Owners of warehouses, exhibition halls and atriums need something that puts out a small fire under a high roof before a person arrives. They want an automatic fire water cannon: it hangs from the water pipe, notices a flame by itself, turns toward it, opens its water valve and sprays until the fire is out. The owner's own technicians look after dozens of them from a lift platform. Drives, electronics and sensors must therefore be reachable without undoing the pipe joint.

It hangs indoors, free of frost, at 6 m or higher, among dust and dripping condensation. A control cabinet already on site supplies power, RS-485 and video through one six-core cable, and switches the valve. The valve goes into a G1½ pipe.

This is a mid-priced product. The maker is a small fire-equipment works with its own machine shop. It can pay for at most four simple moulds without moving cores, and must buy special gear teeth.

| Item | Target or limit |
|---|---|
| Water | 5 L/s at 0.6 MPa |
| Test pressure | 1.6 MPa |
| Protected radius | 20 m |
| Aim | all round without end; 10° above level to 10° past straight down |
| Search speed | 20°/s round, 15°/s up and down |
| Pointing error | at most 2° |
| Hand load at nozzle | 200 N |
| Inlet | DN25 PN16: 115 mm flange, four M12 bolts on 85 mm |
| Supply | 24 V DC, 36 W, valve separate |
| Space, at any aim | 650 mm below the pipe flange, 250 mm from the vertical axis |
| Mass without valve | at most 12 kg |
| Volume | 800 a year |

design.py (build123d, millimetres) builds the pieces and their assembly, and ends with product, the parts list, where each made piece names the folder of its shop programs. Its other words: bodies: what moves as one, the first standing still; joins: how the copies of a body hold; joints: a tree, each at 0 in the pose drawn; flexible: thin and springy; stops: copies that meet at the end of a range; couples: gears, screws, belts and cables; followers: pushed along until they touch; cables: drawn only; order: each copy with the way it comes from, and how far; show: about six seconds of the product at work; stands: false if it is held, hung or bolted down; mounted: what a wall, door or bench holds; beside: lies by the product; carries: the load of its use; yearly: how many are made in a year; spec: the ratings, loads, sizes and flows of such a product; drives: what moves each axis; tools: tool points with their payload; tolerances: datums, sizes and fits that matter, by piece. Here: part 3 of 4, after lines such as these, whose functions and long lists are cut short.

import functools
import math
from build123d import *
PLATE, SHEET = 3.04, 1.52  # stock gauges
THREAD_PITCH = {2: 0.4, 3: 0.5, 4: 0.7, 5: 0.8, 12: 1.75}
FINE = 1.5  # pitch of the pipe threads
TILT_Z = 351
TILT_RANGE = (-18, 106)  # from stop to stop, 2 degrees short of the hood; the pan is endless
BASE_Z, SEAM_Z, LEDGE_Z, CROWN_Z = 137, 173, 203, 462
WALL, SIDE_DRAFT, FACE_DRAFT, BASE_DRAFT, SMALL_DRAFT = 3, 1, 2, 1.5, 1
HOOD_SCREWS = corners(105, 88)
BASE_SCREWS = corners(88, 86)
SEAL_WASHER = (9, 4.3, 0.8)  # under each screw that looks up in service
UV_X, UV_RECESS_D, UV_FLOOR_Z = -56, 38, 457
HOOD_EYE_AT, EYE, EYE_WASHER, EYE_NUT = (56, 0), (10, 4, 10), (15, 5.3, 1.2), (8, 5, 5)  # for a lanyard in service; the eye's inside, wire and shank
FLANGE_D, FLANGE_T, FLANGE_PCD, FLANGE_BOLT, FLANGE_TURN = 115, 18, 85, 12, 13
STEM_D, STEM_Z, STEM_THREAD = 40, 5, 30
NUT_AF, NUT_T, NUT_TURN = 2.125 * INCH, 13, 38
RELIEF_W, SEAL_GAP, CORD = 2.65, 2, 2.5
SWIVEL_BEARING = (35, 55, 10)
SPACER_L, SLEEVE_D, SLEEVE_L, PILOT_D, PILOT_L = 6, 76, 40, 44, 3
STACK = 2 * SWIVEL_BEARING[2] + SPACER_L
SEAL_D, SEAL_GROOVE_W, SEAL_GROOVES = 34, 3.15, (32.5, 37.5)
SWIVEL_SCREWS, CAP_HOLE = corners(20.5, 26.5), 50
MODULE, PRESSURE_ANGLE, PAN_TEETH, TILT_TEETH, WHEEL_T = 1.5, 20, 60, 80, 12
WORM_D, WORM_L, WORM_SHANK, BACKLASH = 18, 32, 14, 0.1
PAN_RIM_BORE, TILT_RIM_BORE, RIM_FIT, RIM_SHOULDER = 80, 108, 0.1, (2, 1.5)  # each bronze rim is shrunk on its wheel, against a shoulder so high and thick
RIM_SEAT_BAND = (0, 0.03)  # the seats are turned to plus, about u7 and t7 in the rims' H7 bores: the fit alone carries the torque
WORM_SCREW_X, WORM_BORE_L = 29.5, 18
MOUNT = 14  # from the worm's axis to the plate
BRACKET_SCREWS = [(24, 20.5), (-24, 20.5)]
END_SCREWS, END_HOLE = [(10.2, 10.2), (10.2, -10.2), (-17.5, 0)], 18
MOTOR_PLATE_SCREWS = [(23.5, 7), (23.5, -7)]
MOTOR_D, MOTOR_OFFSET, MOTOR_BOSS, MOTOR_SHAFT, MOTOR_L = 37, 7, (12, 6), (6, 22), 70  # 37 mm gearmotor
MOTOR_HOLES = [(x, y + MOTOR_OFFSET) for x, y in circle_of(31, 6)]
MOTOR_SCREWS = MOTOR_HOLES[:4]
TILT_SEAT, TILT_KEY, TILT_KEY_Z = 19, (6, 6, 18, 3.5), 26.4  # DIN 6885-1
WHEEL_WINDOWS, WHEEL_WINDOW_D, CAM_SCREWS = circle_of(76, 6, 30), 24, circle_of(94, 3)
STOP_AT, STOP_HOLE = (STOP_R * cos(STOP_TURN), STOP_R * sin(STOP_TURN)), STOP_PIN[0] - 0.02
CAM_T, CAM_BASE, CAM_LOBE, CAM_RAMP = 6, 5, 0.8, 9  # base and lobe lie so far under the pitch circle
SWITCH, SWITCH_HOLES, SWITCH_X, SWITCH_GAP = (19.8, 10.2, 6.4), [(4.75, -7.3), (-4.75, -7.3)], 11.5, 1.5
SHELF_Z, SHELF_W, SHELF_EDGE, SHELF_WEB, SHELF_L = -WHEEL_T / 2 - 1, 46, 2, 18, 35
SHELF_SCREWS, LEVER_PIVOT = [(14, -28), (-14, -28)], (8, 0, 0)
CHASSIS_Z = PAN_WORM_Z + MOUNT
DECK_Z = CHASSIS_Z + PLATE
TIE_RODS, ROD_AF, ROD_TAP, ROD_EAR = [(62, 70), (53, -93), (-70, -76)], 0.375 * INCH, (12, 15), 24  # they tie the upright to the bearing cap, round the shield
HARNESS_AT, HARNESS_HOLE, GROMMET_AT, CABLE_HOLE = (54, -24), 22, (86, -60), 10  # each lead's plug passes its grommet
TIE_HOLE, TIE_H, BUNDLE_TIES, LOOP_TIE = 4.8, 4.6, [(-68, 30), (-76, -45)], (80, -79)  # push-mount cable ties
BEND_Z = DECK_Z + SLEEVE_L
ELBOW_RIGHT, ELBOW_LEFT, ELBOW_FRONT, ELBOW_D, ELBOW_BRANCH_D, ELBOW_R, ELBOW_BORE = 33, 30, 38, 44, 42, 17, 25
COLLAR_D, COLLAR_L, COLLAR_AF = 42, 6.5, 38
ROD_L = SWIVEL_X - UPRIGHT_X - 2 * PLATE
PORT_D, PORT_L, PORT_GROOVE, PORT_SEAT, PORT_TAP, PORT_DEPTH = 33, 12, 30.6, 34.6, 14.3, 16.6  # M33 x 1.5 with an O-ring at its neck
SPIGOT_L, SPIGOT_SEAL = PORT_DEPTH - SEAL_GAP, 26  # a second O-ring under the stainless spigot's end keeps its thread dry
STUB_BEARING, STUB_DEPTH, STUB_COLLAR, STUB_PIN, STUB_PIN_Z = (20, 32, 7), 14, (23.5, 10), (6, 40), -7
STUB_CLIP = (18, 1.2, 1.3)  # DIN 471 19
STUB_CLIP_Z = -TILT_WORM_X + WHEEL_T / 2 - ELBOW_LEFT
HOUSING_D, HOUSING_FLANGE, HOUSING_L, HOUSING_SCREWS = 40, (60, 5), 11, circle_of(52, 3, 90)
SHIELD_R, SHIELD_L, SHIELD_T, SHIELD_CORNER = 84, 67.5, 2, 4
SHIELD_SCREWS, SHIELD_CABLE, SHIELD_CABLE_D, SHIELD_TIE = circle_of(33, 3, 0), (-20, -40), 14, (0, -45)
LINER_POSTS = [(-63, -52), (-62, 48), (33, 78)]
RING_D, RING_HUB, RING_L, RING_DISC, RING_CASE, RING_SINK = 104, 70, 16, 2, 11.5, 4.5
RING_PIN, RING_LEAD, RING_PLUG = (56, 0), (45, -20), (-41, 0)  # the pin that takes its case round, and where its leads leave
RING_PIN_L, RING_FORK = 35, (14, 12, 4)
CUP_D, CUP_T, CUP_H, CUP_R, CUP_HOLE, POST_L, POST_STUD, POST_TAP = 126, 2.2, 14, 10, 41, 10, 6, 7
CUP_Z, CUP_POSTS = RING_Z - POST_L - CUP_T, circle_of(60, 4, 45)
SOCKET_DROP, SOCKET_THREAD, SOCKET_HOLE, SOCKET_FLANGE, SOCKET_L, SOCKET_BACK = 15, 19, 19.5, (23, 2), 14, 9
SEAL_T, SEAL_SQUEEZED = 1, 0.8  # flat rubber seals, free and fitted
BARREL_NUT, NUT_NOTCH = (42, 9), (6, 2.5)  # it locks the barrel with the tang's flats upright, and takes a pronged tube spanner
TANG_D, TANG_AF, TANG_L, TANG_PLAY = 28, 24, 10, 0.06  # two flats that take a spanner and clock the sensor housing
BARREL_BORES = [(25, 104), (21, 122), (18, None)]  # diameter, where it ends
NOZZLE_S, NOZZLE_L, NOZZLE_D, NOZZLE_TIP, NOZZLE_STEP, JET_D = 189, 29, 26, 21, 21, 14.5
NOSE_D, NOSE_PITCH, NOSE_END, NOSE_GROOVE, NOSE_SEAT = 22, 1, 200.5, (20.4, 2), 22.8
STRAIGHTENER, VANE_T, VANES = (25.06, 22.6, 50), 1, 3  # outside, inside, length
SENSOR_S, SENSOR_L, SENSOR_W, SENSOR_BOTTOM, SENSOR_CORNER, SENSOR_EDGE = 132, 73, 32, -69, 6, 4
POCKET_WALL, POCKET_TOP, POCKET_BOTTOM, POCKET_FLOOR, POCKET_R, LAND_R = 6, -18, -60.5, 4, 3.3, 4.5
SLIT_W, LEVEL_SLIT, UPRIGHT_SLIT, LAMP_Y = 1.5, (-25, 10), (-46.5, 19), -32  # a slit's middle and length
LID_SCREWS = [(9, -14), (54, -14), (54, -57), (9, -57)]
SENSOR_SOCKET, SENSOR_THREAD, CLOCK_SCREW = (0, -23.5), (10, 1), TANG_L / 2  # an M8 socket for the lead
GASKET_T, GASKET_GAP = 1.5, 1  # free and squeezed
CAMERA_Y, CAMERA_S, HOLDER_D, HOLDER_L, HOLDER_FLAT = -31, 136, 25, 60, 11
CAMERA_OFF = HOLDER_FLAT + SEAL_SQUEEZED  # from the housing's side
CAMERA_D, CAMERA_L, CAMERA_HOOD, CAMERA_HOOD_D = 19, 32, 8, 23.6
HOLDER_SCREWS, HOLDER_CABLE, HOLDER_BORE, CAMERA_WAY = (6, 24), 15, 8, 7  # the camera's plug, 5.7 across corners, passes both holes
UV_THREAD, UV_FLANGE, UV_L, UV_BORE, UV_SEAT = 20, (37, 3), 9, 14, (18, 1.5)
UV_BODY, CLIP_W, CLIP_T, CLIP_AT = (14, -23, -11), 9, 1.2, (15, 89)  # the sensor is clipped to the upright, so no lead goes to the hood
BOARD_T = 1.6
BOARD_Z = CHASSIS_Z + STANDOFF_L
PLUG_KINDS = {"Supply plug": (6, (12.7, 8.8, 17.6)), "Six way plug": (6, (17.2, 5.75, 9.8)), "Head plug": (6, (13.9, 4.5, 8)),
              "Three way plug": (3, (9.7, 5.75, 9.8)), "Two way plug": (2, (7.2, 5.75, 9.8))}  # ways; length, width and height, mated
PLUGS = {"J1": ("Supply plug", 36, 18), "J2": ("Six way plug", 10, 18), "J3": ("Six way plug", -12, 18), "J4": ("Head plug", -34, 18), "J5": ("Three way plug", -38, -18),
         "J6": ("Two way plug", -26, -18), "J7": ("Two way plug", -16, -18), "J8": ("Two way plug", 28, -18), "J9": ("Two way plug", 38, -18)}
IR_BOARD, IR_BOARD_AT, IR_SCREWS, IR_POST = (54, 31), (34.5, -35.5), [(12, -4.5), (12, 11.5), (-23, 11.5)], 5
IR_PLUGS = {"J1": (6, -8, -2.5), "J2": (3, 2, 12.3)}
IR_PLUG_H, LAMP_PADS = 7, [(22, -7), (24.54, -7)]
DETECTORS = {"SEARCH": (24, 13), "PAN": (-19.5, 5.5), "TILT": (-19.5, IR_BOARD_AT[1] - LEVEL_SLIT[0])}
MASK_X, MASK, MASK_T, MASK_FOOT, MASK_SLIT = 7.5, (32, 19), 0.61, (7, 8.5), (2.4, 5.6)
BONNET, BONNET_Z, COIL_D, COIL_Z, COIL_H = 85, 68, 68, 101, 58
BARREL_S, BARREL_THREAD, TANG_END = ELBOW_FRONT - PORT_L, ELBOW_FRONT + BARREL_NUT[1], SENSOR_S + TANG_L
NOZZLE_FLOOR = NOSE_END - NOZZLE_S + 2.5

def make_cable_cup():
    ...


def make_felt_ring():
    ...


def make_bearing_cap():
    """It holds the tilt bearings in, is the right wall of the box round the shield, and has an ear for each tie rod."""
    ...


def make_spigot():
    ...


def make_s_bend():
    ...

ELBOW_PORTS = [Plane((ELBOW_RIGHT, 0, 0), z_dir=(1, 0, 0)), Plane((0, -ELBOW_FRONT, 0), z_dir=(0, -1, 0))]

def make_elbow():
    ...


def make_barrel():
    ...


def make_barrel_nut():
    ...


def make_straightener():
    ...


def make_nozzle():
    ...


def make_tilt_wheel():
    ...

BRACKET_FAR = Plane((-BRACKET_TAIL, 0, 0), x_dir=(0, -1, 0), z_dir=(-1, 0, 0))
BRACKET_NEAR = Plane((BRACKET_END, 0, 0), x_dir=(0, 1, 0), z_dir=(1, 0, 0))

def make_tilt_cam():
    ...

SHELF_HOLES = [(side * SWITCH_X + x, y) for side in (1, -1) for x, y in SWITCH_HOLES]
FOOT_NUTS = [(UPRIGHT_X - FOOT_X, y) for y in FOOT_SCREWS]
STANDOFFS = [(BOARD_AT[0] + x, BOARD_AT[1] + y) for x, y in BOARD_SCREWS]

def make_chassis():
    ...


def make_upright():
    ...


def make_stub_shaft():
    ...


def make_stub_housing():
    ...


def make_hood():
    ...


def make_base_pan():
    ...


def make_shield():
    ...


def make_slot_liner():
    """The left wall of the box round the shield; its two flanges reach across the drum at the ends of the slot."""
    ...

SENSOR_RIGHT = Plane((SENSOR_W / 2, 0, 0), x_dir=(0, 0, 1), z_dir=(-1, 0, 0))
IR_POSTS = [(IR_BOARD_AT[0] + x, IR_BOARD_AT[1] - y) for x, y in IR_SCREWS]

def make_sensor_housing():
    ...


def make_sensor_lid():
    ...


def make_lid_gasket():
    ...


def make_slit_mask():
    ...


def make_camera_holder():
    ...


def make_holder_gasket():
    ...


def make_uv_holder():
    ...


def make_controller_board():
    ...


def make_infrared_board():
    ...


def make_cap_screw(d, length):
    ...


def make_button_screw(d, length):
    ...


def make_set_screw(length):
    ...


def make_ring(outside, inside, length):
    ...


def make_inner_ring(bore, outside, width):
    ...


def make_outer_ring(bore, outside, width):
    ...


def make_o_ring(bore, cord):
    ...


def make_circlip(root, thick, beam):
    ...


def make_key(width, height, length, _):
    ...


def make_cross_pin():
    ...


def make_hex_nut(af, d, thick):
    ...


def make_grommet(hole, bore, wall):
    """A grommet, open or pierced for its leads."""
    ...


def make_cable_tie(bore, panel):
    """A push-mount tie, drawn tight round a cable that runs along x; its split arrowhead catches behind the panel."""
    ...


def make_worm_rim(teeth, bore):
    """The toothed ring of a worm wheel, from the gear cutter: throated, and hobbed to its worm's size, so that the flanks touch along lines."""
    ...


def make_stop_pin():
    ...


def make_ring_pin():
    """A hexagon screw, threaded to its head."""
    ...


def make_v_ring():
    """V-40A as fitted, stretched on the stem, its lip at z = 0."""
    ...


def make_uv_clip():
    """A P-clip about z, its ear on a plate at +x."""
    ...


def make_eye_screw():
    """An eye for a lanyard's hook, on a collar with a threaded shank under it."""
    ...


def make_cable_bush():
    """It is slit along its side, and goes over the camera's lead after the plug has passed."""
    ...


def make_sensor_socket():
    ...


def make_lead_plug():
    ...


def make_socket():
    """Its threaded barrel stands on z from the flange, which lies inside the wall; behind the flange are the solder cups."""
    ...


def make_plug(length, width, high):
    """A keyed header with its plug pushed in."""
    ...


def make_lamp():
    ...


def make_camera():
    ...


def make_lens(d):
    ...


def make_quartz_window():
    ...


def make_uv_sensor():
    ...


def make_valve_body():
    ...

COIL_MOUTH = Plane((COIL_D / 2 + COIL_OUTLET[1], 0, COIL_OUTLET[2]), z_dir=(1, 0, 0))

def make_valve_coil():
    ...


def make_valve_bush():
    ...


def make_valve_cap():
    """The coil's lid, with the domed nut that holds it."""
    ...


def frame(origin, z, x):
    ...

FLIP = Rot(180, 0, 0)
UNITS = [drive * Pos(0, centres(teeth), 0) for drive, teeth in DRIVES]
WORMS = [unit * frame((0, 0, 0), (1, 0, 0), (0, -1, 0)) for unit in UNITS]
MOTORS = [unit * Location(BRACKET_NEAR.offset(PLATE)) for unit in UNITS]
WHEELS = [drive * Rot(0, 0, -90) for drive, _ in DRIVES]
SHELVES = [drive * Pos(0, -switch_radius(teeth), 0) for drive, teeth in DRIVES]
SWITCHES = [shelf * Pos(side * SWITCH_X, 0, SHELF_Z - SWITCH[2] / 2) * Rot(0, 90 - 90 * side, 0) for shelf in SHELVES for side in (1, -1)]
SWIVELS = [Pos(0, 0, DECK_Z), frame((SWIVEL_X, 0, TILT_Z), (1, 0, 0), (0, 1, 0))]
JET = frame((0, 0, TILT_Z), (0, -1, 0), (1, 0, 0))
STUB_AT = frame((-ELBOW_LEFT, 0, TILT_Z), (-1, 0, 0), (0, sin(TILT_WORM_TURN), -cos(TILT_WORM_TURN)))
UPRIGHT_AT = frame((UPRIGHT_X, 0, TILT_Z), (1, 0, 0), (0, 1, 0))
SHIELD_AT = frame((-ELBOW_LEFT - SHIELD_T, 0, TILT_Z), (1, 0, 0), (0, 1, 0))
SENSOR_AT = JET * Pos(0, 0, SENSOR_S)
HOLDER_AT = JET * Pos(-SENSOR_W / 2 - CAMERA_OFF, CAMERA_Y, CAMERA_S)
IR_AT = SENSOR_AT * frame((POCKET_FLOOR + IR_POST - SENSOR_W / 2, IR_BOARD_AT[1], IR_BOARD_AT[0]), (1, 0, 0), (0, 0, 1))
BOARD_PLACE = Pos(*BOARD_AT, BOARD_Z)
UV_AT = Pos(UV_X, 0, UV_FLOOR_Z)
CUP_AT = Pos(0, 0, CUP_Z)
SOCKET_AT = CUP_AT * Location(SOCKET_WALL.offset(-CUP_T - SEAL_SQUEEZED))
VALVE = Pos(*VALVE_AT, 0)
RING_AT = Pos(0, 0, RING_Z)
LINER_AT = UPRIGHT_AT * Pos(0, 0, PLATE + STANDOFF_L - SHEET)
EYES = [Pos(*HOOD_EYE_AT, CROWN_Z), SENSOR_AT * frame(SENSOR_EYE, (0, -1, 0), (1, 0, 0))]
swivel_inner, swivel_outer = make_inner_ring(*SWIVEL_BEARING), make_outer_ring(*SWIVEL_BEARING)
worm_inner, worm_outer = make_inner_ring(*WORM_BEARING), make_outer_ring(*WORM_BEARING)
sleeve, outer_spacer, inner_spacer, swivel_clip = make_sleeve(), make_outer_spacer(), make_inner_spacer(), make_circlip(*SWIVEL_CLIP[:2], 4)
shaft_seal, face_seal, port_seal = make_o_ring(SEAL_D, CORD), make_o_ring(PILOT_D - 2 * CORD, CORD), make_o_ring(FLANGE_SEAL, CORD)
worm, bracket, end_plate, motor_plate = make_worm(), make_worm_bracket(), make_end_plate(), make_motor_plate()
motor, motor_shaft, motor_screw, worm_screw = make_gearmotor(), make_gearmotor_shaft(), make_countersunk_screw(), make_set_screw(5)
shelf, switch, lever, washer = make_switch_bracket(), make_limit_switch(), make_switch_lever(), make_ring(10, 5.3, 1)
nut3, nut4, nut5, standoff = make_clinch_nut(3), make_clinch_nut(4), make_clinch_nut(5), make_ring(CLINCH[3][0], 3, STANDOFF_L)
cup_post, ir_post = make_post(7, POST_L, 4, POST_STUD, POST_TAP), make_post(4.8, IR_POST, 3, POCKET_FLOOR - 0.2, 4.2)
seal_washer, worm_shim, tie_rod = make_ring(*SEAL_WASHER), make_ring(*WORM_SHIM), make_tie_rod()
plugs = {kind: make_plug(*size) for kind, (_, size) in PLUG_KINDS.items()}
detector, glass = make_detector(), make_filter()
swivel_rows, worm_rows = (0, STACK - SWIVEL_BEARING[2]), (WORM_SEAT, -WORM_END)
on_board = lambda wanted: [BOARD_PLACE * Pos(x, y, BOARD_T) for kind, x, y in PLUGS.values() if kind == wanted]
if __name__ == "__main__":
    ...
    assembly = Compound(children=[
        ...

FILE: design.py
        CUP_AT * make_cable_cup(),  # Cable cup-1
        *[CUP_AT * Pos(x, y) * FLIP * seal_washer for x, y in CUP_POSTS],  # Sealing washer
        *[CUP_AT * Pos(x, y, -SEAL_WASHER[2]) * FLIP * make_button_screw(4, 8) for x, y in CUP_POSTS],  # Cup screw
        SOCKET_AT * make_socket(),  # Socket-1
        SOCKET_AT * make_ring(SOCKET_FLANGE[0], SOCKET_THREAD, SEAL_T),  # Socket gasket-1
        SOCKET_AT * Pos(0, 0, SEAL_SQUEEZED + CUP_T) * make_hex_nut(22, SOCKET_THREAD, 3),  # Socket nut-1
        CUP_AT * make_v_ring(),  # Stem seal-1

        *[swivel * Pos(0, 0, z) * swivel_inner for swivel in SWIVELS for z in swivel_rows],  # Swivel inner ring
        *[swivel * Pos(0, 0, z) * swivel_outer for swivel in SWIVELS for z in swivel_rows],  # Swivel outer ring
        *[swivel * Pos(0, 0, SWIVEL_BEARING[2]) * inner_spacer for swivel in SWIVELS],  # Inner spacer
        *[swivel * Pos(0, 0, SWIVEL_BEARING[2]) * outer_spacer for swivel in SWIVELS],  # Outer spacer
        *[swivel * Pos(0, 0, STACK) * swivel_clip for swivel in SWIVELS],  # Swivel circlip
        *[swivel * sleeve for swivel in SWIVELS],  # Sleeve
        *[swivel * Pos(0, 0, z + SEAL_GROOVE_W / 2) * shaft_seal for swivel in SWIVELS for z in SEAL_GROOVES],  # Shaft seal
        *[swivel * Pos(0, 0, SLEEVE_L + PILOT_L + SEAL_GAP / 2) * face_seal for swivel in SWIVELS],  # Face seal
        *[swivel * Pos(x, y, -PLATE) * FLIP * make_cap_screw(5, 55) for swivel in SWIVELS for x, y in SWIVEL_SCREWS],  # Swivel screw
        SWIVELS[1] * Pos(0, 0, -PLATE) * make_bearing_cap(),  # Bearing cap-1
        Pos(0, 0, BEND_Z) * make_s_bend(),  # S bend-1

        Pos(0, 0, CHASSIS_Z) * make_chassis(),  # Chassis-1
        *[Pos(x, y, CHASSIS_Z) * FLIP * nut4 for x, y in HOOD_SCREWS],  # Cover nut
        *[Pos(x, y, DECK_Z) * nut4 for x, y in BASE_SCREWS],  # Cover nut
        *[Pos(x, y, CHASSIS_Z) * FLIP * nut5 for x, y in FOOT_NUTS],  # Foot nut
        *[place * Pos(x, y, MOUNT + PLATE) * nut3 for place in SHELVES for x, y in SHELF_SCREWS],  # Bracket nut
        *[Pos(x, y, CHASSIS_Z) * standoff for x, y in STANDOFFS],  # Board standoff
        Pos(*GROMMET_AT, CHASSIS_Z) * make_grommet(CABLE_HOLE, 6, PLATE),  # Chassis grommet-1
        Pos(*HARNESS_AT, CHASSIS_Z) * make_grommet(HARNESS_HOLE, 18, PLATE),  # Harness grommet-1
        Pos(*RING_PIN, CHASSIS_Z) * FLIP * nut4,  # Ring pin nut-1
        Pos(*RING_PIN, DECK_Z) * make_ring_pin(),  # Ring pin-1
        UPRIGHT_AT * make_upright(),  # Upright-1
        *[UPRIGHT_AT * Pos(x, y) * FLIP * Rot(0, 0, 90) * make_cable_tie(6.2, PLATE) for x, y in BUNDLE_TIES],  # Bundle tie
        UPRIGHT_AT * Pos(*LOOP_TIE, PLATE) * Rot(0, 0, 90) * make_cable_tie(4.5, PLATE),  # Loop tie-1
        *[Pos(x, y, DECK_Z + PLATE) * make_cap_screw(5, 8) for x, y in FOOT_NUTS],  # Foot screw
        *[UPRIGHT_AT * Pos(x, y, PLATE) * tie_rod for x, y in TIE_RODS],  # Tie rod
        *[UPRIGHT_AT * Pos(x, y, ROD_L + 2 * PLATE) * make_cap_screw(5, 12) for x, y in TIE_RODS],  # Rod screw
        *[UPRIGHT_AT * Pos(x, y) * FLIP * make_cap_screw(5, 12) for x, y in TIE_RODS],  # Rod screw
        UPRIGHT_AT * Pos(0, 0, PLATE + HOUSING_FLANGE[1]) * Rot(0, 180, 0) * make_stub_housing(),  # Stub housing-1
        *[UPRIGHT_AT * Pos(x, y) * FLIP * make_cap_screw(4, 8) for x, y in HOUSING_SCREWS],  # Housing screw
        STUB_AT * Pos(0, 0, STUB_COLLAR[1]) * make_outer_ring(*STUB_BEARING),  # Stub outer ring-1
        LINER_AT * make_slot_liner(),  # Slot liner-1
        *[LINER_AT * Pos(x, y, SHEET) * FLIP * standoff for x, y in LINER_POSTS],  # Liner standoff
        *[UPRIGHT_AT * Pos(x, y) * FLIP * make_button_screw(3, 8) for x, y in LINER_POSTS],  # Liner screw
        UPRIGHT_AT * Pos(*CLIP_AT, PLATE) * nut3,  # Clip nut-1
        Pos(UV_X, 0, TILT_Z + CLIP_AT[1]) * make_uv_clip(),  # UV clip-1
        UPRIGHT_AT * Pos(*CLIP_AT, -2 * CLIP_T) * FLIP * make_button_screw(3, 8),  # Clip screw-1

        *[unit * bracket for unit in UNITS],  # Worm bracket
        *[place * worm for place in WORMS],  # Worm
        *[place * Pos(0, 0, z) * worm_inner for place in WORMS for z in worm_rows],  # Worm inner ring
        *[place * Pos(0, 0, z) * worm_outer for place in WORMS for z in worm_rows],  # Worm outer ring
        *[place * Pos(0, MOTOR_SHAFT[0] / 2 + 4.5, WORM_SCREW_X) * Rot(-90, 0, 0) * worm_screw for place in WORMS],  # Worm set screw
        *[unit * Location(BRACKET_FAR) * FLIP * worm_shim for unit in UNITS],  # Worm shim
        *[unit * Location(BRACKET_FAR) * end_plate for unit in UNITS],  # End plate
        *[unit * Location(BRACKET_FAR) * Pos(x, y, PLATE) * make_cap_screw(3, 10) for unit in UNITS for x, y in END_SCREWS],  # End screw
        *[unit * Location(BRACKET_NEAR) * motor_plate for unit in UNITS],  # Motor plate
        *[place * motor for place in MOTORS],  # Gearmotor
        *[place * motor_shaft for place in MOTORS],  # Gearmotor shaft
        *[place * Pos(x, y, 0.1 - PLATE) * FLIP * motor_screw for place in MOTORS for x, y in MOTOR_SCREWS],  # Motor screw
        *[place * Pos(x, y) * make_cap_screw(4, 10) for place in MOTORS for x, y in MOTOR_PLATE_SCREWS],  # Motor plate screw
        *[unit * Pos(x, y, MOUNT + PLATE) * washer for unit in UNITS for x, y in BRACKET_SCREWS],  # Drive washer
        *[unit * Pos(x, y, MOUNT + PLATE + 1) * make_cap_screw(5, 12) for unit in UNITS for x, y in BRACKET_SCREWS],  # Drive screw
        *[place * shelf for place in SHELVES],  # Switch bracket
        *[place * switch for place in SWITCHES],  # Limit switch
        *[place * lever for place in SWITCHES],  # Switch lever
        *[place * Pos(x, y, SHELF_Z - SWITCH[2]) * FLIP * make_cap_screw(2, 10) for place in SHELVES for x, y in SHELF_HOLES],  # Switch screw
        *[place * Pos(x, y, SHELF_Z + SHEET) * make_hex_nut(4, 2, 1.6) for place in SHELVES for x, y in SHELF_HOLES],  # Switch nut
        *[place * Pos(x, y, MOUNT - SHEET) * FLIP * make_cap_screw(3, 6) for place in SHELVES for x, y in SHELF_SCREWS],  # Bracket screw

        BOARD_PLACE * make_controller_board(),  # Controller board-1
        *[place * plugs["Supply plug"] for place in on_board("Supply plug")],  # Supply plug
        *[place * plugs["Six way plug"] for place in on_board("Six way plug")],  # Six way plug
        *[place * plugs["Head plug"] for place in on_board("Head plug")],  # Head plug
        *[place * plugs["Three way plug"] for place in on_board("Three way plug")],  # Three way plug
        *[place * plugs["Two way plug"] for place in on_board("Two way plug")],  # Two way plug
        *[Pos(x, y, BOARD_Z + BOARD_T) * make_button_screw(3, 6) for x, y in STANDOFFS],  # Board screw

        Pos(0, 0, 0) * make_base_pan(),  # Base pan-1
        Pos(0, 0, BASE_Z + WALL) * make_felt_ring(),  # Felt ring-1
        Pos(0, 0, 0) * make_hood(),  # Hood-1
        *[Pos(x, y, DECK_Z + WALL) * make_cap_screw(4, 8) for x, y in HOOD_SCREWS],  # Cover screw
        *[Pos(x, y, CHASSIS_Z - WALL) * FLIP * seal_washer for x, y in BASE_SCREWS],  # Sealing washer
        *[Pos(x, y, CHASSIS_Z - WALL - SEAL_WASHER[2]) * FLIP * make_cap_screw(4, 10) for x, y in BASE_SCREWS],  # Base screw
        UV_AT * make_uv_holder(),  # UV holder-1
        UV_AT * Pos(0, 0, -WALL - 6) * make_hex_nut(26, UV_THREAD, 6),  # UV nut-1
        UV_AT * Pos(0, 0, UV_FLANGE[1] - UV_SEAT[1]) * make_quartz_window(),  # Quartz window-1
        UV_AT * make_uv_sensor(),  # UV sensor-1
        *[place * make_eye_screw() for place in EYES],  # Eye screw
        EYES[0] * Pos(0, 0, -WALL - EYE_WASHER[2]) * make_ring(*EYE_WASHER),  # Eye washer-1
        EYES[0] * Pos(0, 0, -WALL - EYE_WASHER[2] - EYE_NUT[2]) * make_hex_nut(*EYE_NUT),  # Eye lock nut-1

        SWIVELS[1] * make_spigot(),  # Spigot-1
        SWIVELS[1] * Pos(0, 0, -COLLAR_L - SPIGOT_L - SEAL_GAP / 2) * make_o_ring(SPIGOT_SEAL, CORD),  # Spigot seal-1
        Pos(0, 0, TILT_Z) * make_elbow(),  # Elbow-1
        *[Pos(0, 0, TILT_Z) * Location(port) * Pos(0, 0, -SEAL_GROOVE_W / 2) * port_seal for port in ELBOW_PORTS],  # Port seal
        STUB_AT * make_stub_shaft(),  # Stub shaft-1
        Pos(-ELBOW_LEFT - STUB_PIN_Z, 0, TILT_Z - STUB_PIN[1] / 2) * make_cross_pin(),  # Cross pin-1
        STUB_AT * Pos(0, 0, STUB_COLLAR[1]) * make_inner_ring(*STUB_BEARING),  # Stub inner ring-1
        STUB_AT * frame((TILT_SEAT / 2 - TILT_KEY[3], 0, TILT_KEY_Z), (1, 0, 0), (0, 0, 1)) * make_key(*TILT_KEY),  # Tilt key-1
        WHEELS[1] * make_tilt_wheel(),  # Tilt wheel-1
        WHEELS[1] * make_worm_rim(TILT_TEETH, TILT_RIM_BORE),  # Tilt rim-1
        WHEELS[1] * Pos(*STOP_AT, -WHEEL_T / 2) * make_stop_pin(),  # Stop pin-1
        STUB_AT * Pos(0, 0, STUB_CLIP_Z) * make_circlip(*STUB_CLIP[:2], 2.5),  # Stub circlip-1
        WHEELS[1] * Pos(0, 0, -WHEEL_T / 2 - CAM_T) * make_tilt_cam(),  # Tilt cam-1
        *[WHEELS[1] * Pos(x, y, -WHEEL_T / 2 - CAM_T) * FLIP * make_ring(9, 4.3, 0.8) for x, y in CAM_SCREWS],  # Cam washer
        *[WHEELS[1] * Pos(x, y, -WHEEL_T / 2 - CAM_T - 0.8) * FLIP * make_cap_screw(4, 12) for x, y in CAM_SCREWS],  # Cam screw
        SHIELD_AT * make_shield(),  # Shield-1
        SHIELD_AT * Pos(*SHIELD_TIE) * FLIP * make_cable_tie(4.5, SHIELD_T),  # Shield tie-1
        *[SHIELD_AT * Pos(-x, y) * FLIP * make_button_screw(3, 8) for x, y in SHIELD_SCREWS],  # Shield screw
        JET * make_barrel(),  # Barrel-1
        JET * Pos(0, 0, ELBOW_FRONT) * Rot(0, 0, 45) * make_barrel_nut(),  # Barrel nut-1

        JET * Pos(0, 0, BARREL_BORES[0][1] - STRAIGHTENER[2] + 0.15) * make_straightener(),  # Straightener-1
        JET * Pos(0, 0, NOZZLE_S + 0.5 + NOSE_GROOVE[1] / 2) * make_o_ring(20, 1.5),  # Nozzle seal-1
        JET * Pos(0, 0, NOZZLE_S) * make_nozzle(),  # Nozzle-1

        SENSOR_AT * make_sensor_housing(),  # Sensor housing-1
        SENSOR_AT * Pos(-TANG_AF / 2 - 4, 0, CLOCK_SCREW) * Rot(0, -90, 0) * make_set_screw(4),  # Housing set screw-1
        SENSOR_AT * Pos(*SENSOR_SOCKET) * make_sensor_socket(),  # Sensor socket-1
        SENSOR_AT * Pos(*SENSOR_SOCKET) * make_lead_plug(),  # Lead plug-1
        *[SENSOR_AT * Pos(0, y, SENSOR_L - POCKET_WALL) * Rot(0, 0, turn) * glass for (y, _), turn in ((LEVEL_SLIT, 0), (UPRIGHT_SLIT, 90))],  # Infrared filter
        SENSOR_AT * Pos(0, LAMP_Y, SENSOR_L - POCKET_WALL - 1) * make_lamp(),  # Lamp-1
        *[SENSOR_AT * Pos(POCKET_FLOOR - SENSOR_W / 2, y, z) * Rot(0, 90, 0) * ir_post for z, y in IR_POSTS],  # Sensor post
        IR_AT * make_infrared_board(),  # Infrared board-1
        *[IR_AT * Pos(x, y, BOARD_T) * detector for x, y in DETECTORS.values()],  # Detector
        IR_AT * frame((MASK_X, 0, BOARD_T), (1, 0, 0), (0, 1, 0)) * make_slit_mask(),  # Slit mask-1
        IR_AT * Pos(*IR_PLUGS["J1"][1:], BOARD_T) * make_plug(11.2, 3.5, IR_PLUG_H),  # Sensor plug-1
        IR_AT * Pos(*IR_PLUGS["J2"][1:], BOARD_T) * make_plug(6.7, 3.5, IR_PLUG_H),  # Camera plug-1
        *[IR_AT * Pos(x, y, BOARD_T + (MASK_T if x > MASK_X else 0)) * make_button_screw(3, 5) for x, y in IR_SCREWS],  # Sensor screw
        SENSOR_AT * Location(SENSOR_RIGHT.offset(-GASKET_T)) * make_lid_gasket(),  # Lid gasket-1
        SENSOR_AT * Location(SENSOR_RIGHT.offset(-GASKET_GAP - SHEET)) * make_sensor_lid(),  # Sensor lid-1
        *[SENSOR_AT * Location(SENSOR_RIGHT) * Pos(x, y, -GASKET_GAP - SHEET) * FLIP * make_button_screw(3, 6) for x, y in LID_SCREWS],  # Lid screw
        HOLDER_AT * make_camera_holder(),  # Camera holder-1
        HOLDER_AT * frame((CAMERA_OFF - SEAL_T, 0, HOLDER_CABLE), (1, 0, 0), (0, 0, 1)) * make_holder_gasket(),  # Holder gasket-1
        *[HOLDER_AT * Pos(CAMERA_OFF + POCKET_FLOOR, 0, z) * Rot(0, 90, 0) * make_cap_screw(3, 10) for z in HOLDER_SCREWS],  # Holder screw
        HOLDER_AT * Pos(CAMERA_OFF + POCKET_FLOOR, 0, HOLDER_CABLE) * Rot(0, 90, 0) * make_cable_bush(),  # Cable bush-1
        HOLDER_AT * Pos(0, 0, HOLDER_L) * make_camera(),  # Camera-1
        HOLDER_AT * Pos(0, 0, HOLDER_L + CAMERA_HOOD - 3) * make_lens(8),  # Camera lens-1

        VALVE * make_valve_body(),  # Valve body-1
        VALVE * Pos(0, 0, COIL_Z) * make_valve_coil(),  # Valve coil-1
        VALVE * Pos(0, 0, COIL_Z) * Location(COIL_MOUTH) * make_valve_bush(),  # Valve bush-1
        VALVE * Pos(0, 0, COIL_Z + COIL_H) * make_valve_cap(),  # Valve cap-1
    ])


def copies(name, first, last=None):
    return [f"{name}-{k}" for k in range(first, (last or first) + 1)]


def share(name, count, k):
    """The copies of a piece that belong to the pan (k = 0) or the tilt (k = 1) joint."""
    return copies(name, k * count + 1, (k + 1) * count)


def point(place, *at):
    return [round(v, 3) for v in (place * Pos(*at)).position]


def way(place, *along):
    return [round(v, 4) for v in (place * Pos(*along)).position - place.position]


def put(names, side, travel):
    return {"put": [names] if isinstance(names, str) else names, "from": list(side), "travel": travel}


def made(name, material, finish, **more):
    return name, {"folder": name.lower().replace(" ", "_"), "material": material, "finish": finish, **more}


def thread(male, d, pitch, start, end):
    return {"male": male, "d": d, "pitch": pitch, "from": list(start), "to": list(end)}


def along_z(male, d, pitch, start, end):
    return thread(male, d, pitch, (0, 0, start), (0, 0, end))


X, Y, Z, BACK_X, BACK_Y, BACK_Z = (1, 0, 0), (0, 1, 0), (0, 0, 1), (-1, 0, 0), (0, -1, 0), (0, 0, -1)
GEARMOTOR = "DC gear motor 37D, 24 V 12 W, 50:1, 200 rpm, 0.45 N m, with Hall encoder"
MICRO_SWITCH = "micro switch SS-01GL13 with lever, gold contacts, 30 V 0.1 A, from 1 mA"
SLIP_RING = "flat through-bore slip ring for a 40 mm shaft, 6 ways, 5 A, gold contacts, with its own bearing"
SOLENOID_VALVE = "solenoid valve 2W-400-40, G1 1/2, normally closed, 24 V 20 W"
CAMERA = "bullet camera 19 mm, colour, 5 V 0.6 W"
SOCKET = "circular panel socket GX20, 6 pins, 5 A, with nut"
STAINLESS, ALUMINIUM, WHITE, DARK = "stainless steel", "aluminium", "#e6e2da plastic", "#16171c anodised aluminium"
EPOXY = "light grey paint"  # both castings are dipped in epoxy, water way included
BOARD_PLUGS = ["Supply plug-1", *copies("Six way plug", 1, 2), "Head plug-1", "Three way plug-1", *copies("Two way plug", 1, 4)]
VALVE_PARTS = ["Valve body-1", "Valve coil-1", "Valve bush-1", "Valve cap-1"]
LIMITS = ["pan limit 1", "pan limit 2", "tilt limit 1", "tilt limit 2"]


def swivel_steps(k, side):
    """Bearings, circlip and sleeve go over the journal; the face seal lies on the sleeve's pilot."""
    name = ("pan sleeve", "tilt sleeve")[k]
    inner, outer, seals = share("Swivel inner ring", 2, k), share("Swivel outer ring", 2, k), share("Shaft seal", 2, k)
    return [put([inner[0], outer[0]], side, 50), put(f"Inner spacer-{k + 1}", side, 40), put(f"Outer spacer-{k + 1}", side, 40), put([inner[1], outer[1]], side, 35),
            put(f"Swivel circlip-{k + 1}", side, 25),
            {"group": name, "steps": [{"put": [f"Sleeve-{k + 1}"]}, put(seals[0], side, 15), put(seals[1], side, 10)]}, put("@" + name, side, 50),
            put(f"Face seal-{k + 1}", side, 8)]


def drive_steps(k):
    """A worm unit is built on the bench, slid into mesh and screwed to its plate."""
    unit, n, name = UNITS[k], k + 1, ("pan drive", "tilt drive")[k]
    near, far, face, free = way(unit, 1, 0, 0), way(unit, -1, 0, 0), way(unit, 0, 0, 1), way(unit, 0, 0, -1)
    inner, outer = share("Worm inner ring", 2, k), share("Worm outer ring", 2, k)
    return [{"group": name + " worm", "steps": [{"put": [f"Worm-{n}"]}, put([inner[0], outer[0]], near, 10), put([inner[1], outer[1]], far, 10)]},
            {"group": name + " motor", "steps": [{"put": [f"Gearmotor-{n}", f"Gearmotor shaft-{n}"]}, put(f"Motor plate-{n}", far, 26), put(share("Motor screw", 4, k), far, 26)]},
            {"group": name, "steps": [{"put": [f"Worm bracket-{n}"]}, put(f"@{name} worm", far, 90), put(f"Worm shim-{n}", far, 10),
                                      put(f"End plate-{n}", far, 10), put(share("End screw", 3, k), far, 15),
                                      put(f"@{name} motor", near, 28), put(share("Motor plate screw", 2, k), near, 85), put(f"Worm set screw-{n}", free, 20)]},
            {"put": ["@" + name], "path": [way(unit, 0, 4, 0), way(unit, 0, 0, -220 if k == 0 else -70)]},
            put(share("Drive washer", 2, k), face, 5), put(share("Drive screw", 2, k), face, 15)]


def switch_steps(k):
    name, free = ("pan switches", "tilt switches")[k], way(SHELVES[k], 0, 0, -1)
    return [{"group": name, "steps": [{"put": [f"Switch bracket-{k + 1}"]}, *[put([f"Limit switch-{n}", f"Switch lever-{n}"], free, 10) for n in (2 * k + 1, 2 * k + 2)],
                                      put(share("Switch screw", 4, k), free, 12), put(share("Switch nut", 4, k), way(SHELVES[k], 0, 0, 1), 25)]},
            put("@" + name, free, 60), put(share("Bracket screw", 2, k), free, 35)]


def on(body, *places):
    return [[body, list(p)] for p in places]


def cable(d, finish, *through):
    return {"d": d, "finish": finish, "through": list(through)}


def plug_top(ref):
    kind, x, y = PLUGS[ref]
    return ["head", point(BOARD_PLACE, x, y, BOARD_T + PLUG_KINDS[kind][1][2]), list(BACK_Z)]


def ir_plug_top(ref):
    return ["barrel", point(IR_AT, *IR_PLUGS[ref][1:], BOARD_T + IR_PLUG_H), list(BACK_X)]


def switch_tag(n):
    return ["head", point(SWITCHES[n], 0, -SWITCH[1] - 3.3, 0), way(SWITCHES[n], 0, -1, 0)]


def bundle(x, y):
    """A lead's way through both ties on the upright, so far from the bundle's middle."""
    return [["head", point(UPRIGHT_AT, at[0] + y, at[1], x - TIE_H), list(BACK_Z)] for at in BUNDLE_TIES]


def valve_lead(y, *tail):
    return cable(2, "#b01828 plastic", ["inlet", point(VALVE, COIL_MOUTH.origin.X, y, COIL_Z + COIL_MOUTH.origin.Z), list(X)], *on("inlet", *[point(VALVE, *p) for p in tail]))


GX, GY = GROMMET_AT
BLACK, LIGHT = "black rubber", "light grey plastic"
CABLES = [
    cable(4, LIGHT, ["inlet", point(SOCKET_AT, 0, 0, -SOCKET_BACK), list(BACK_Y)], *on("inlet", (0, 39, 108.5)), ["inlet", [0, 35.5, 117], list(Z)], *on("inlet", (-3.5, 35.5, 125.5)),
          ["inlet", [-12, 35.5, 129], list(BACK_X)], *on("inlet", (-32.5, 27, 129)), ["inlet", point(RING_AT, RING_PLUG[0], 6, -3), list(BACK_Y)]),
    cable(5, LIGHT, ["head", point(RING_AT, *RING_LEAD, RING_CASE), list(Z)], *on("head", (48.5, -21.5, 157)),
          ["head", [*HARNESS_AT, DECK_Z], list(Z)], *on("head", (54, -20, 194), (54, -16, 210), (54.5, -21, 222), (55, -33, 227), (55.5, -45, 222), (56, -50, 210)), plug_top("J1")),
    cable(4, BLACK, ["head", point(MOTORS[0], 0, MOTOR_OFFSET + 17.4, MOTOR_L - 10), list(Z)], *on("head", (103, 46, 201), (92, 15, 208), (85, -25, 210), (74, -58, 214), (52, -68, 218), (34, -58, 213)), plug_top("J2")),
    cable(4, BLACK, ["head", point(MOTORS[1], 0, MOTOR_OFFSET + 17.4, MOTOR_L - 7), list(X)], *on("head", (-12, -58, 232), (4, -52, 216)), plug_top("J3")),
    cable(2, LIGHT, ["barrel", point(SENSOR_AT, *SENSOR_SOCKET, POCKET_WALL + 1), list(BACK_Y)], *on("barrel", (4, -145, 326.5), (10.5, -149, 323), (11.5, -155.5, 319)), ir_plug_top("J1")),
    cable(4.5, BLACK, ["barrel", point(SENSOR_AT, *SENSOR_SOCKET, -31), list(Y)],
          *on("barrel", (0, -82, 329), (-4, -60, 326), (-16, -39, 318), point(SHIELD_AT, SHIELD_CABLE[0] - 1.5, SHIELD_CABLE[1], SHIELD_T / 2)),
          ["barrel", point(SHIELD_AT, *SHIELD_TIE, -TIE_H), list(Y)],  # from tie to tie the loop is 200 long; at full tilt the taut way round the stub housing is 160
          *on("head", (-37.5, 34, 320), (-37.5, 45, 349), (-37.5, 52, 362), (-37.5, 65, 367), (-37.5, 78, 361), (-37.5, 83, 346), (-38, 82, 310)), ["head", point(UPRIGHT_AT, *LOOP_TIE, PLATE + TIE_H), list(BACK_Z)],
          *on("head", (-34, 72, 252), (-27, 48, 246), (-27, -5, 246), (-24, -34, 235), (-16, -48, 215)), plug_top("J4")),
    cable(3, BLACK, ["head", point(UV_AT, 0, 0, UV_BODY[1]), list(BACK_Z)], *on("head", (-62, -2, 423), (-75, -10, 419), (-81, -36, 411), (-75, -60, 404), (-56, -66, 397)), *bundle(0, 1.5),
          *on("head", (-51, -84, 272), (-51, -92, 236), (-42, -93, 217), (-25, -89, 210)), plug_top("J5")),
    cable(2.5, BLACK, switch_tag(2), *on("head", (-74, -55, 422), (-83, -63, 420), (-80, -72, 411), (-59, -71, 399)), *bundle(-1.3, -1.3),
          *on("head", (-53, -88, 274), (-51, -94, 243), (-40, -94, 223), (-14, -89, 214)), plug_top("J6")),
    cable(2.5, BLACK, switch_tag(3), *on("head", (-73, -34, 433), (-83, -43, 432), (-87, -61, 424), (-81, -76, 413), (-55, -73, 402)), *bundle(1.3, -1.3),
          *on("head", (-50, -88, 278), (-49, -93, 249), (-38, -93, 229), (-6, -89, 217)), plug_top("J7")),
    cable(2.5, BLACK, switch_tag(0), *on("head", (19, -70, 149), (45, -68, 149), (74, -62, 152)), ["head", [GX - 1.4, GY, CHASSIS_Z - 3], list(Z)],
          *on("head", (84, -61, 195), (76, -70, 211), (54, -82, 210)), plug_top("J8")),
    cable(2.5, BLACK, switch_tag(1), *on("head", (-4, -73, 148), (40, -74, 148), (77, -65, 150)), ["head", [GX + 1.4, GY, CHASSIS_Z - 3], list(Z)],
          *on("head", (87, -63, 192), (81, -74, 206), (63, -84, 207)), plug_top("J9")),
    cable(2, BLACK, ["barrel", point(HOLDER_AT, 0, 0, HOLDER_L - CAMERA_L + 1), list(Y)], ["barrel", point(HOLDER_AT, 0, 0, HOLDER_CABLE + 6.5), list(Y)],
          ["barrel", point(HOLDER_AT, 6.5, 0, HOLDER_CABLE), list(X)], *on("barrel", (-12, -151, 319.5), (-9, -151.5, 315), (-9.3, -153, 302), (-6, -156, 295.5), (3, -161, 293.5), (10, -166, 296), (9, -168.5, 302)),
          ir_plug_top("J2")),
    *[cable(0.9, colour, ["barrel", point(SENSOR_AT, x, LAMP_Y, SENSOR_L - POCKET_WALL - 5), list(Y)], ["barrel", point(IR_AT, *pad, BOARD_T), list(BACK_X)])
      for colour, x, pad in zip(("red plastic", BLACK), (1.2, -1.2), LAMP_PADS)],
    # the valve's leads are folded into a hank, which a tie holds
    valve_lead(-2, (57, -3, 138), (62, -5, 146), (60, -6, 160), (62, -6, 171), (67, -6, 170), (68, -6, 157), (64, -6, 143), (59, -7, 133)),
    valve_lead(2, (58, 3, 137), (64, 2, 144), (64, 0, 158), (67, -1, 169), (72, -1, 167), (71, -1, 155), (67, -2, 141), (63, -3, 130)),
    cable(1.2, "white plastic", *on("inlet", *[point(VALVE, *p) for p in ((66, -8, 142), (60, -8, 142), (60, 3, 141), (67, 4, 140), (71, -3, 140), (95, -6, 139), (135, -6, 144))])),
]

product = {
    "name": "Automatic fire water cannon",
    "yearly": 800,
    "pieces": dict([
        made("Flange", "stainless steel 304", STAINLESS, threads=[along_z(False, STEM_D, FINE, STEM_Z + RELIEF_W, FLANGE_T)]),
        made("Lock nut", "stainless steel 303", STAINLESS, threads=[along_z(False, STEM_D, FINE, 0, NUT_T)]),
        made("Stem", "stainless steel 304", STAINLESS, threads=[along_z(True, STEM_D, FINE, STEM_Z, STEM_Z + STEM_THREAD)]),
        made("Cable cup", "ABS V0", WHITE),
        made("Felt ring", "felt", "grey felt"),
        made("Sleeve", "aluminium 6061-T6", ALUMINIUM),
        made("Outer spacer", "aluminium 6061-T6", ALUMINIUM),
        made("Inner spacer", "aluminium 6061-T6", ALUMINIUM),
        made("Bearing cap", "aluminium 5052-H32", DARK),
        made("Tie rod", "aluminium 6061-T6", ALUMINIUM),
        made("Slot liner", "aluminium 5052-H32", DARK),
        made("S bend", "aluminium A356", EPOXY),
        made("Spigot", "stainless steel 304", STAINLESS, threads=[along_z(True, PORT_D, FINE, -COLLAR_L - PORT_L, -COLLAR_L - SEAL_GROOVE_W)]),
        made("Elbow", "aluminium A356", EPOXY, threads=[thread(False, PORT_D, FINE, port.offset(-SEAL_GROOVE_W).origin, port.offset(-PORT_TAP).origin) for port in ELBOW_PORTS]),
        made("Barrel", "aluminium 6061-T6", "#55565a anodised aluminium",
             threads=[along_z(True, PORT_D, FINE, BARREL_S, BARREL_THREAD), along_z(True, NOSE_D, NOSE_PITCH, NOZZLE_S + 2.5, NOSE_END)]),
        made("Barrel nut", "aluminium 6061-T6", ALUMINIUM, threads=[along_z(False, PORT_D, FINE, 0, BARREL_NUT[1])]),
        made("Straightener", "aluminium 6063-T6", ALUMINIUM),
        made("Nozzle", "aluminium 6061-T6", "#b9b6b0 anodised aluminium", threads=[along_z(False, NOSE_D, NOSE_PITCH, 3.4, NOZZLE_FLOOR - 2)]),
        made("Pan wheel", "aluminium 6061-T6", ALUMINIUM),
        made("Tilt wheel", "aluminium 6061-T6", ALUMINIUM),
        made("Worm", "alloy steel 42CrMo4", "blackened steel"),
        made("Worm bracket", "aluminium 6061-T6", ALUMINIUM),
        made("End plate", "aluminium 5052-H32", ALUMINIUM),
        made("Motor plate", "aluminium 5052-H32", ALUMINIUM),
        made("Pan cam", "acetal (POM)", "black plastic"),
        made("Tilt cam", "acetal (POM)", "black plastic"),
        made("Switch bracket", "stainless steel 304", STAINLESS),
        made("Chassis", "aluminium 5052-H32", ALUMINIUM),
        made("Upright", "aluminium 5052-H32", ALUMINIUM),
        made("Stub shaft", "stainless steel 303", STAINLESS),
        made("Stub housing", "aluminium 6061-T6", ALUMINIUM),
        made("Hood", "ABS V0", WHITE),
        made("Base pan", "ABS V0", WHITE),
        made("Shield", "ABS V0", "#1b1c26 plastic"),
        made("Sensor housing", "aluminium 6063-T6", "#8a8b86 anodised aluminium"),
        made("Sensor lid", "aluminium 5052-H32", "#8a8b86 anodised aluminium"),
        made("Slit mask", "aluminium 5052-H32", DARK),
        made("Lid gasket", "foam", "black rubber"),
        made("Camera holder", "aluminium 6061-T6", ALUMINIUM),
        made("Holder gasket", "rubber EPDM", "black rubber"),
        made("UV holder", "aluminium 6061-T6", DARK, threads=[along_z(True, UV_THREAD, FINE, -UV_L, -RELIEF_W)]),
        made("Controller board", "FR4", "green board"),
        made("Infrared board", "FR4", "green board"),
        *[(name, {"bought": kind, "finish": STAINLESS}) for name, kind in {
            "Swivel screw": "ISO4762 M5x55", "Foot screw": "ISO4762 M5x8", "Drive screw": "ISO4762 M5x12", "Drive washer": "ISO7089 M5", "Rod screw": "ISO4762 M5x12", "Base screw": "ISO4762 M4x10",
            "Cover screw": "ISO4762 M4x8", "Motor plate screw": "ISO4762 M4x10", "Housing screw": "ISO4762 M4x8", "Cam screw": "ISO4762 M4x12",
            "End screw": "ISO4762 M3x10", "Bracket screw": "ISO4762 M3x6", "Holder screw": "ISO4762 M3x10", "Switch screw": "ISO4762 M2x10", "Switch nut": "ISO4032 M2", "Cam washer": "ISO7089 M4",
            "Cup screw": "ISO7380 M4x8", "Shield screw": "ISO7380 M3x8", "Board screw": "ISO7380 M3x6", "Lid screw": "ISO7380 M3x6", "Sensor screw": "ISO7380 M3x5",
            "Motor screw": "ISO10642 M3x6", "Worm set screw": "ISO4026 M4x5", "Housing set screw": "ISO4026 M4x4",
            "Ring screw": "ISO4762 M4x25", "Ring pin": f"ISO4017 M4x{RING_PIN_L}", "Liner screw": "ISO7380 M3x8", "Clip screw": "ISO7380 M3x8", "Stop pin": "ISO2338 6x24",
            "Ring pin nut": "CLINCH M4", "Clip nut": "CLINCH M3", "Liner standoff": "STANDOFF M3x10",
            "Bracket nut": "CLINCH M3", "Cover nut": "CLINCH M4", "Foot nut": "CLINCH M5", "Board standoff": "STANDOFF M3x10"}.items()],
        *[(name, {"bought": kind}) for name, kind in {"Worm inner ring": "BEARING 6900", "Worm outer ring": "BEARING 6900", "Stub inner ring": "BEARING 6804", "Stub outer ring": "BEARING 6804"}.items()],
        *[(name, {"bought": kind, "material": "rubber EPDM", "finish": "black rubber"}) for name, kind in {
            "Port seal": "ORING 30x2.5", "Shaft seal": "ORING 34x2.5", "Face seal": "ORING 39x2.5", "Nozzle seal": "ORING 20x1.5", "Spigot seal": "ORING 26x2.5",
            "Chassis grommet": "membrane grommet for a 10 mm hole", "Harness grommet": "open grommet for a 22 mm hole", "Stem seal": "V-ring V-40A",
            "Socket gasket": "flat sealing ring 19 x 23 x 1"}.items()],
        ("Sealing washer", {"bought": "NYLON M4", "finish": "white plastic"}),
        *[(name, {"bought": f"throated worm wheel rim, CuSn12, module {MODULE}, {teeth} teeth, for a right-hand single-start worm of {WORM_D}, bore {bore} H7",
                  "material": "phosphor bronze", "finish": "bronze", "grams": grams})
          for name, teeth, bore, grams in (("Pan rim", PAN_TEETH, PAN_RIM_BORE, 153), ("Tilt rim", TILT_TEETH, TILT_RIM_BORE, 243))],
        *[(name, {"bought": "stainless ball bearing S6907-2RS, 35 x 55 x 10", "material": "stainless steel 420", "finish": STAINLESS, "grams": grams})
          for name, grams in (("Swivel inner ring", 28), ("Swivel outer ring", 47))],
        ("Swivel circlip", {"bought": "stainless circlip DIN 471 35x1.5", "material": "stainless spring steel 301", "finish": STAINLESS, "grams": 4, "flexible": True}),
        ("Stub circlip", {"bought": "circlip DIN 471 19x1.2", "material": "spring steel", "finish": "blackened steel", "grams": 1, "flexible": True}),
        ("Worm shim", {"bought": "stainless shim ring DIN 988 16x22x0.5", "material": "stainless steel 304", "finish": STAINLESS, "grams": 0.7}),
        ("Cross pin", {"bought": "spring pin ISO 8752 6x40", "material": "stainless spring steel 301", "finish": STAINLESS, "grams": 5}),
        ("Pan key", {"bought": "parallel key DIN 6885-3 6x4x20", "material": "steel", "finish": "steel", "grams": 2}),
        ("Tilt key", {"bought": "parallel key DIN 6885 6x6x18", "material": "steel", "finish": "steel", "grams": 5}),
        ("Cup post", {"bought": f"hexagon standoff M4x{POST_L}, male and female", "material": "brass", "finish": "brass", "grams": 4,
                      "threads": [along_z(True, 4, 0.7, 0, -POST_STUD), along_z(False, 4, 0.7, POST_L, POST_L - POST_TAP)]}),
        ("Sensor post", {"bought": "hexagon standoff M3x5, male and female", "material": "brass", "finish": "brass", "grams": 1,
                         "threads": [along_z(True, 3, 0.5, 0, 0.2 - POCKET_FLOOR), along_z(False, 3, 0.5, IR_POST, IR_POST - 4.2)]}),
        ("Socket", {"bought": SOCKET, "material": "zinc", "finish": "chrome", "grams": 14, "threads": [along_z(True, SOCKET_THREAD, 1, SEAL_T, SOCKET_L)]}),
        ("Socket nut", {"bought": "panel nut M19x1", "material": "brass", "finish": "chrome", "grams": 3, "threads": [along_z(False, SOCKET_THREAD, 1, 0, 3)]}),
        ("Slip ring hub", {"bought": SLIP_RING, "material": "aluminium", "finish": ALUMINIUM, "grams": 110,
                           "threads": [thread(False, 4, 0.7, (x, y, 0), (x, y, POST_STUD + 2)) for x, y in CUP_POSTS]}),
        ("Slip ring case", {"bought": SLIP_RING, "material": "PBT-GF30", "finish": "black plastic", "grams": 60}),
        ("Sensor socket", {"bought": "circular panel socket M8, 6 pins, 1.5 A, IP67, with leads", "material": "brass", "finish": "chrome", "grams": 5,
                           "threads": [along_z(True, *SENSOR_THREAD, 0, POCKET_WALL), along_z(True, 8, 1, -3, -10)]}),
        ("Lead plug", {"bought": "moulded plug M8, 6 pins, 1.5 A, IP67, keyed", "material": "PA6", "finish": "black plastic", "grams": 6, "threads": [along_z(False, 8, 1, -4, -10)]}),
        *[(name, {"bought": "push-mount cable tie for a 4.8 mm hole", "material": "PA6", "finish": "black plastic", "grams": 0.6}) for name in ("Bundle tie", "Loop tie", "Shield tie")],
        ("Cable bush", {"bought": "split nylon shoulder bush 7 x 4.5 x 10", "material": "PA6", "finish": "white plastic", "grams": 0.3}),
        ("UV clip", {"bought": "P-clip for 14 mm", "material": "PA6", "finish": "black plastic", "grams": 1}),
        ("Eye screw", {"bought": "stainless eye screw M5x10, welded eye 10 mm", "material": "stainless steel 304", "finish": STAINLESS, "grams": 7,
                       "threads": [along_z(True, 5, THREAD_PITCH[5], 0, -EYE[2])]}),
        ("Eye washer", {"bought": "stainless large washer 5.3x15x1.2", "material": "stainless steel 304", "finish": STAINLESS, "grams": 1.5}),
        ("Eye lock nut", {"bought": "stainless lock nut DIN 985 M5", "material": "stainless steel 304", "finish": STAINLESS, "grams": 1.4,
                          "threads": [along_z(False, 5, THREAD_PITCH[5], 0, EYE_NUT[2])]}),
        ("UV nut", {"bought": "gland lock nut M20x1.5", "material": "PA6", "finish": "black plastic", "grams": 2, "threads": [along_z(False, UV_THREAD, FINE, 0, 6)]}),
        ("Gearmotor", {"bought": GEARMOTOR, "material": "steel", "finish": "zinc steel", "grams": 200, "threads": [thread(False, 3, 0.5, (x, y, 0), (x, y, 5)) for x, y in MOTOR_HOLES]}),
        ("Gearmotor shaft", {"bought": GEARMOTOR, "material": "steel", "finish": "steel", "grams": 7}),
        ("Limit switch", {"bought": MICRO_SWITCH, "material": "PBT-GF30", "finish": "black plastic", "grams": 1.6}),
        ("Switch lever", {"bought": MICRO_SWITCH, "material": "stainless spring steel 301", "finish": STAINLESS, "grams": 0.2}),
        ("Supply plug", {"bought": "Molex Micro-Fit 3.0 header with its latched plug, 2 x 3 ways, 5 A", "material": "PA6", "finish": "black plastic", "grams": 2}),
        *[(name, {"bought": f"JST {kind} header with its keyed plug, {ways} ways, {amps} A", "material": "PA6", "finish": "white plastic", "grams": 1}) for name, kind, ways, amps in (
            ("Six way plug", "XH", 6, 3), ("Head plug", "PH", 6, 2), ("Three way plug", "XH", 3, 3), ("Two way plug", "XH", 2, 3), ("Sensor plug", "ZH", 6, 1), ("Camera plug", "ZH", 3, 1))],
        ("UV sensor", {"bought": "ultraviolet flame sensor, tube with potted driver, 5 V 0.01 W", "material": "glass", "finish": "light grey plastic", "grams": 9}),
        ("Quartz window", {"bought": "quartz dome window 18 mm", "material": "glass", "finish": "clear", "grams": 1}),
        ("Infrared filter", {"bought": "band-pass filter glass 4.35 um, 21 x 6 x 1", "material": "glass", "finish": "#20141a plastic", "grams": 0.4}),
        ("Detector", {"bought": "pyroelectric flame detector TO-46, 1 mm element, 2 to 15 V", "material": "steel", "finish": "chrome", "grams": 0.4}),
        ("Lamp", {"bought": "LED 5", "finish": "white plastic"}),
        ("Camera", {"bought": CAMERA, "material": "aluminium", "finish": "black paint", "grams": 28}),
        ("Camera lens", {"bought": CAMERA, "material": "glass", "finish": "#5a5560 plastic", "grams": 0.3}),
        ("Valve body", {"bought": SOLENOID_VALVE, "material": "stainless steel 304", "finish": STAINLESS, "grams": 1750}),
        ("Valve coil", {"bought": SOLENOID_VALVE, "material": "steel", "finish": "black paint", "grams": 620}),
        ("Valve bush", {"bought": SOLENOID_VALVE, "material": "PA6", "finish": "white plastic", "grams": 1}),
        ("Valve cap", {"bought": SOLENOID_VALVE, "material": "stainless steel 304", "finish": STAINLESS, "grams": 30}),
    ]),
    "bodies": {
        "inlet": ["Flange-1", "Lock nut-1", "Stem-1"],
        "head": ["Chassis-1", "S bend-1", "Bearing cap-1", "Chassis grommet-1", "Harness grommet-1", "Upright-1", "Bundle tie-1", "Bundle tie-2", "Loop tie-1",
                 "Stub housing-1", "Stub outer ring-1", "Controller board-1", *BOARD_PLUGS, "Slip ring case-1", "Ring pin-1", "Ring pin nut-1",
                 "Base pan-1", *copies("Sealing washer", 5, 8), "Felt ring-1", "Hood-1", "Slot liner-1", "Eye screw-1", "Eye washer-1", "Eye lock nut-1", "UV holder-1", "UV nut-1", "Quartz window-1", "UV sensor-1", "UV clip-1", "Clip nut-1", "Clip screw-1",
                 *[copy for name, count in {
                     "Swivel outer ring": 4, "Outer spacer": 2, "Sleeve": 2, "Shaft seal": 4, "Face seal": 2, "Swivel screw": 8, "Cover nut": 8, "Foot nut": 3, "Bracket nut": 4,
                     "Liner standoff": 3, "Liner screw": 3, "Tie rod": 3, "Rod screw": 6, "Base screw": 4,
                     "Board standoff": 4, "Foot screw": 3, "Housing screw": 3, "Worm bracket": 2, "Worm outer ring": 4, "Worm shim": 2, "End plate": 2, "End screw": 6, "Motor plate": 2,
                     "Gearmotor": 2, "Motor screw": 8, "Motor plate screw": 4, "Drive washer": 4, "Drive screw": 4, "Switch bracket": 2, "Limit switch": 4,
                     "Switch screw": 8, "Switch nut": 8, "Bracket screw": 4, "Board screw": 4, "Cover screw": 4}.items() for copy in copies(name, 1, count)]],
        "barrel": ["Elbow-1", "Spigot-1", "Swivel inner ring-3", "Swivel inner ring-4", "Inner spacer-2", "Swivel circlip-2", "Port seal-2", "Port seal-3", "Spigot seal-1", "Eye screw-2",
                   *[copy for name, count in {
                       "Stub shaft": 1, "Cross pin": 1, "Stub inner ring": 1, "Tilt key": 1, "Tilt wheel": 1, "Tilt rim": 1, "Stop pin": 1, "Stub circlip": 1, "Tilt cam": 1, "Cam washer": 3, "Cam screw": 3,
                       "Shield": 1, "Shield tie": 1, "Shield screw": 3, "Barrel": 1, "Barrel nut": 1, "Straightener": 1, "Nozzle seal": 1, "Nozzle": 1,
                       "Sensor housing": 1, "Housing set screw": 1, "Sensor socket": 1, "Lead plug": 1, "Slit mask": 1,
                       "Infrared filter": 2, "Lamp": 1, "Sensor post": 3, "Infrared board": 1, "Detector": 3, "Sensor plug": 1, "Camera plug": 1, "Sensor screw": 3,
                       "Lid gasket": 1, "Sensor lid": 1, "Lid screw": 4, "Camera holder": 1, "Holder gasket": 1, "Holder screw": 2, "Cable bush": 1, "Camera": 1, "Camera lens": 1}.items() for copy in copies(name, 1, count)]],
        **{name: [f"Worm-{k + 1}", f"Worm set screw-{k + 1}", f"Gearmotor shaft-{k + 1}", *share("Worm inner ring", 2, k)] for k, name in enumerate(("pan worm", "tilt worm"))},
        **{name: [f"Switch lever-{k + 1}"] for k, name in enumerate(LIMITS)},
    },
    # The locker also seals the sensor housing's through holes, round the studs of its posts and its socket
    "joins": [
        *[[ring_, shaft, "press"] for k, shaft in enumerate(("Stem-1", "Spigot-1")) for ring_ in share("Swivel inner ring", 2, k)],
        *[[ring_, f"Worm-{k + 1}", "press"] for k in (0, 1) for ring_ in share("Worm inner ring", 2, k)],
        ["Stub inner ring-1", "Stub shaft-1", "press"], ["Stop pin-1", "Tilt wheel-1", "press"], ["Cross pin-1", "Elbow-1", "press"], ["Cross pin-1", "Stub shaft-1", "press"],
        *[[nut, "Chassis-1", "press"] for nut in copies("Cover nut", 1, 8) + copies("Foot nut", 1, 3) + copies("Bracket nut", 1, 2) + copies("Board standoff", 1, 4) + ["Ring pin nut-1"]],
        *[[nut, "Upright-1", "press"] for nut in copies("Bracket nut", 3, 4) + ["Clip nut-1"]],
        *[[post, "Slot liner-1", "press"] for post in copies("Liner standoff", 1, 3)],
        ["Straightener-1", "Barrel-1", "press"], ["Pan rim-1", "Pan wheel-1", "press"], ["Tilt rim-1", "Tilt wheel-1", "press"],
        *[[plug, "Controller board-1", "solder"] for plug in BOARD_PLUGS],
        *[[part, "Infrared board-1", "solder"] for part in (*copies("Detector", 1, 3), "Sensor plug-1", "Camera plug-1")],
        *[[part, "Sensor housing-1", "glue"] for part in ("Infrared filter-1", "Infrared filter-2", "Lamp-1")],
        ["Camera-1", "Camera holder-1", "glue"], ["Cable bush-1", "Camera holder-1", "glue"], ["Quartz window-1", "UV holder-1", "glue"], ["UV sensor-1", "UV clip-1", "clamp"],
        ["Shield tie-1", "Shield-1", "snap"], *[[tie, "Upright-1", "snap"] for tie in ("Bundle tie-1", "Bundle tie-2", "Loop tie-1")],
        ["Felt ring-1", "Base pan-1", "glue"], ["Stem seal-1", "Stem-1", "press"],
    ],
    "tolerances": {name: {"features": [{"at": [(bore + RIM_FIT) / 2, 0, 0], "size": list(RIM_SEAT_BAND)}]} for name, bore in (("Pan wheel", PAN_RIM_BORE), ("Tilt wheel", TILT_RIM_BORE))},
    "joints": [
        {"name": "pan", "type": "hinge", "on": "inlet", "moves": "head", "at": [0, 0, DECK_Z + STACK / 2], "axis": list(Z)},
        {"name": "tilt", "type": "hinge", "on": "head", "moves": "barrel", "at": [0, 0, TILT_Z], "axis": list(BACK_X), "range": list(TILT_RANGE)},
        *[{"name": name, "type": "hinge", "on": "head", "moves": name, "at": point(unit, 0, 0, 0), "axis": way(unit, 1, 0, 0)} for name, unit in zip(("pan worm", "tilt worm"), UNITS)],
        *[{"name": name, "type": "hinge", "on": "head", "moves": name, "at": point(place, *LEVER_PIVOT), "axis": way(place, 0, 0, 1), "range": [0, 12]} for name, place in zip(LIMITS, SWITCHES)],
    ],
    "stops": [{"joint": "tilt", "at": end, "between": ["Stop pin-1", "Upright-1"]} for end in TILT_RANGE],
    # The throated rims touch their worms along lines, at under 200 MPa at the rated torque. The worms are cut from toughened bar and not quenched, so their flanks stay true.
    # The meshes are packed with waterproof calcium sulfonate grease, NLGI 2.
    "couples": [{"follows": "pan worm", "drive": "pan", "ratio": -PAN_TEETH, "between": ["Worm-1", "Pan rim-1"]},
                {"follows": "tilt worm", "drive": "tilt", "ratio": -TILT_TEETH, "between": ["Worm-2", "Tilt rim-1"]}],
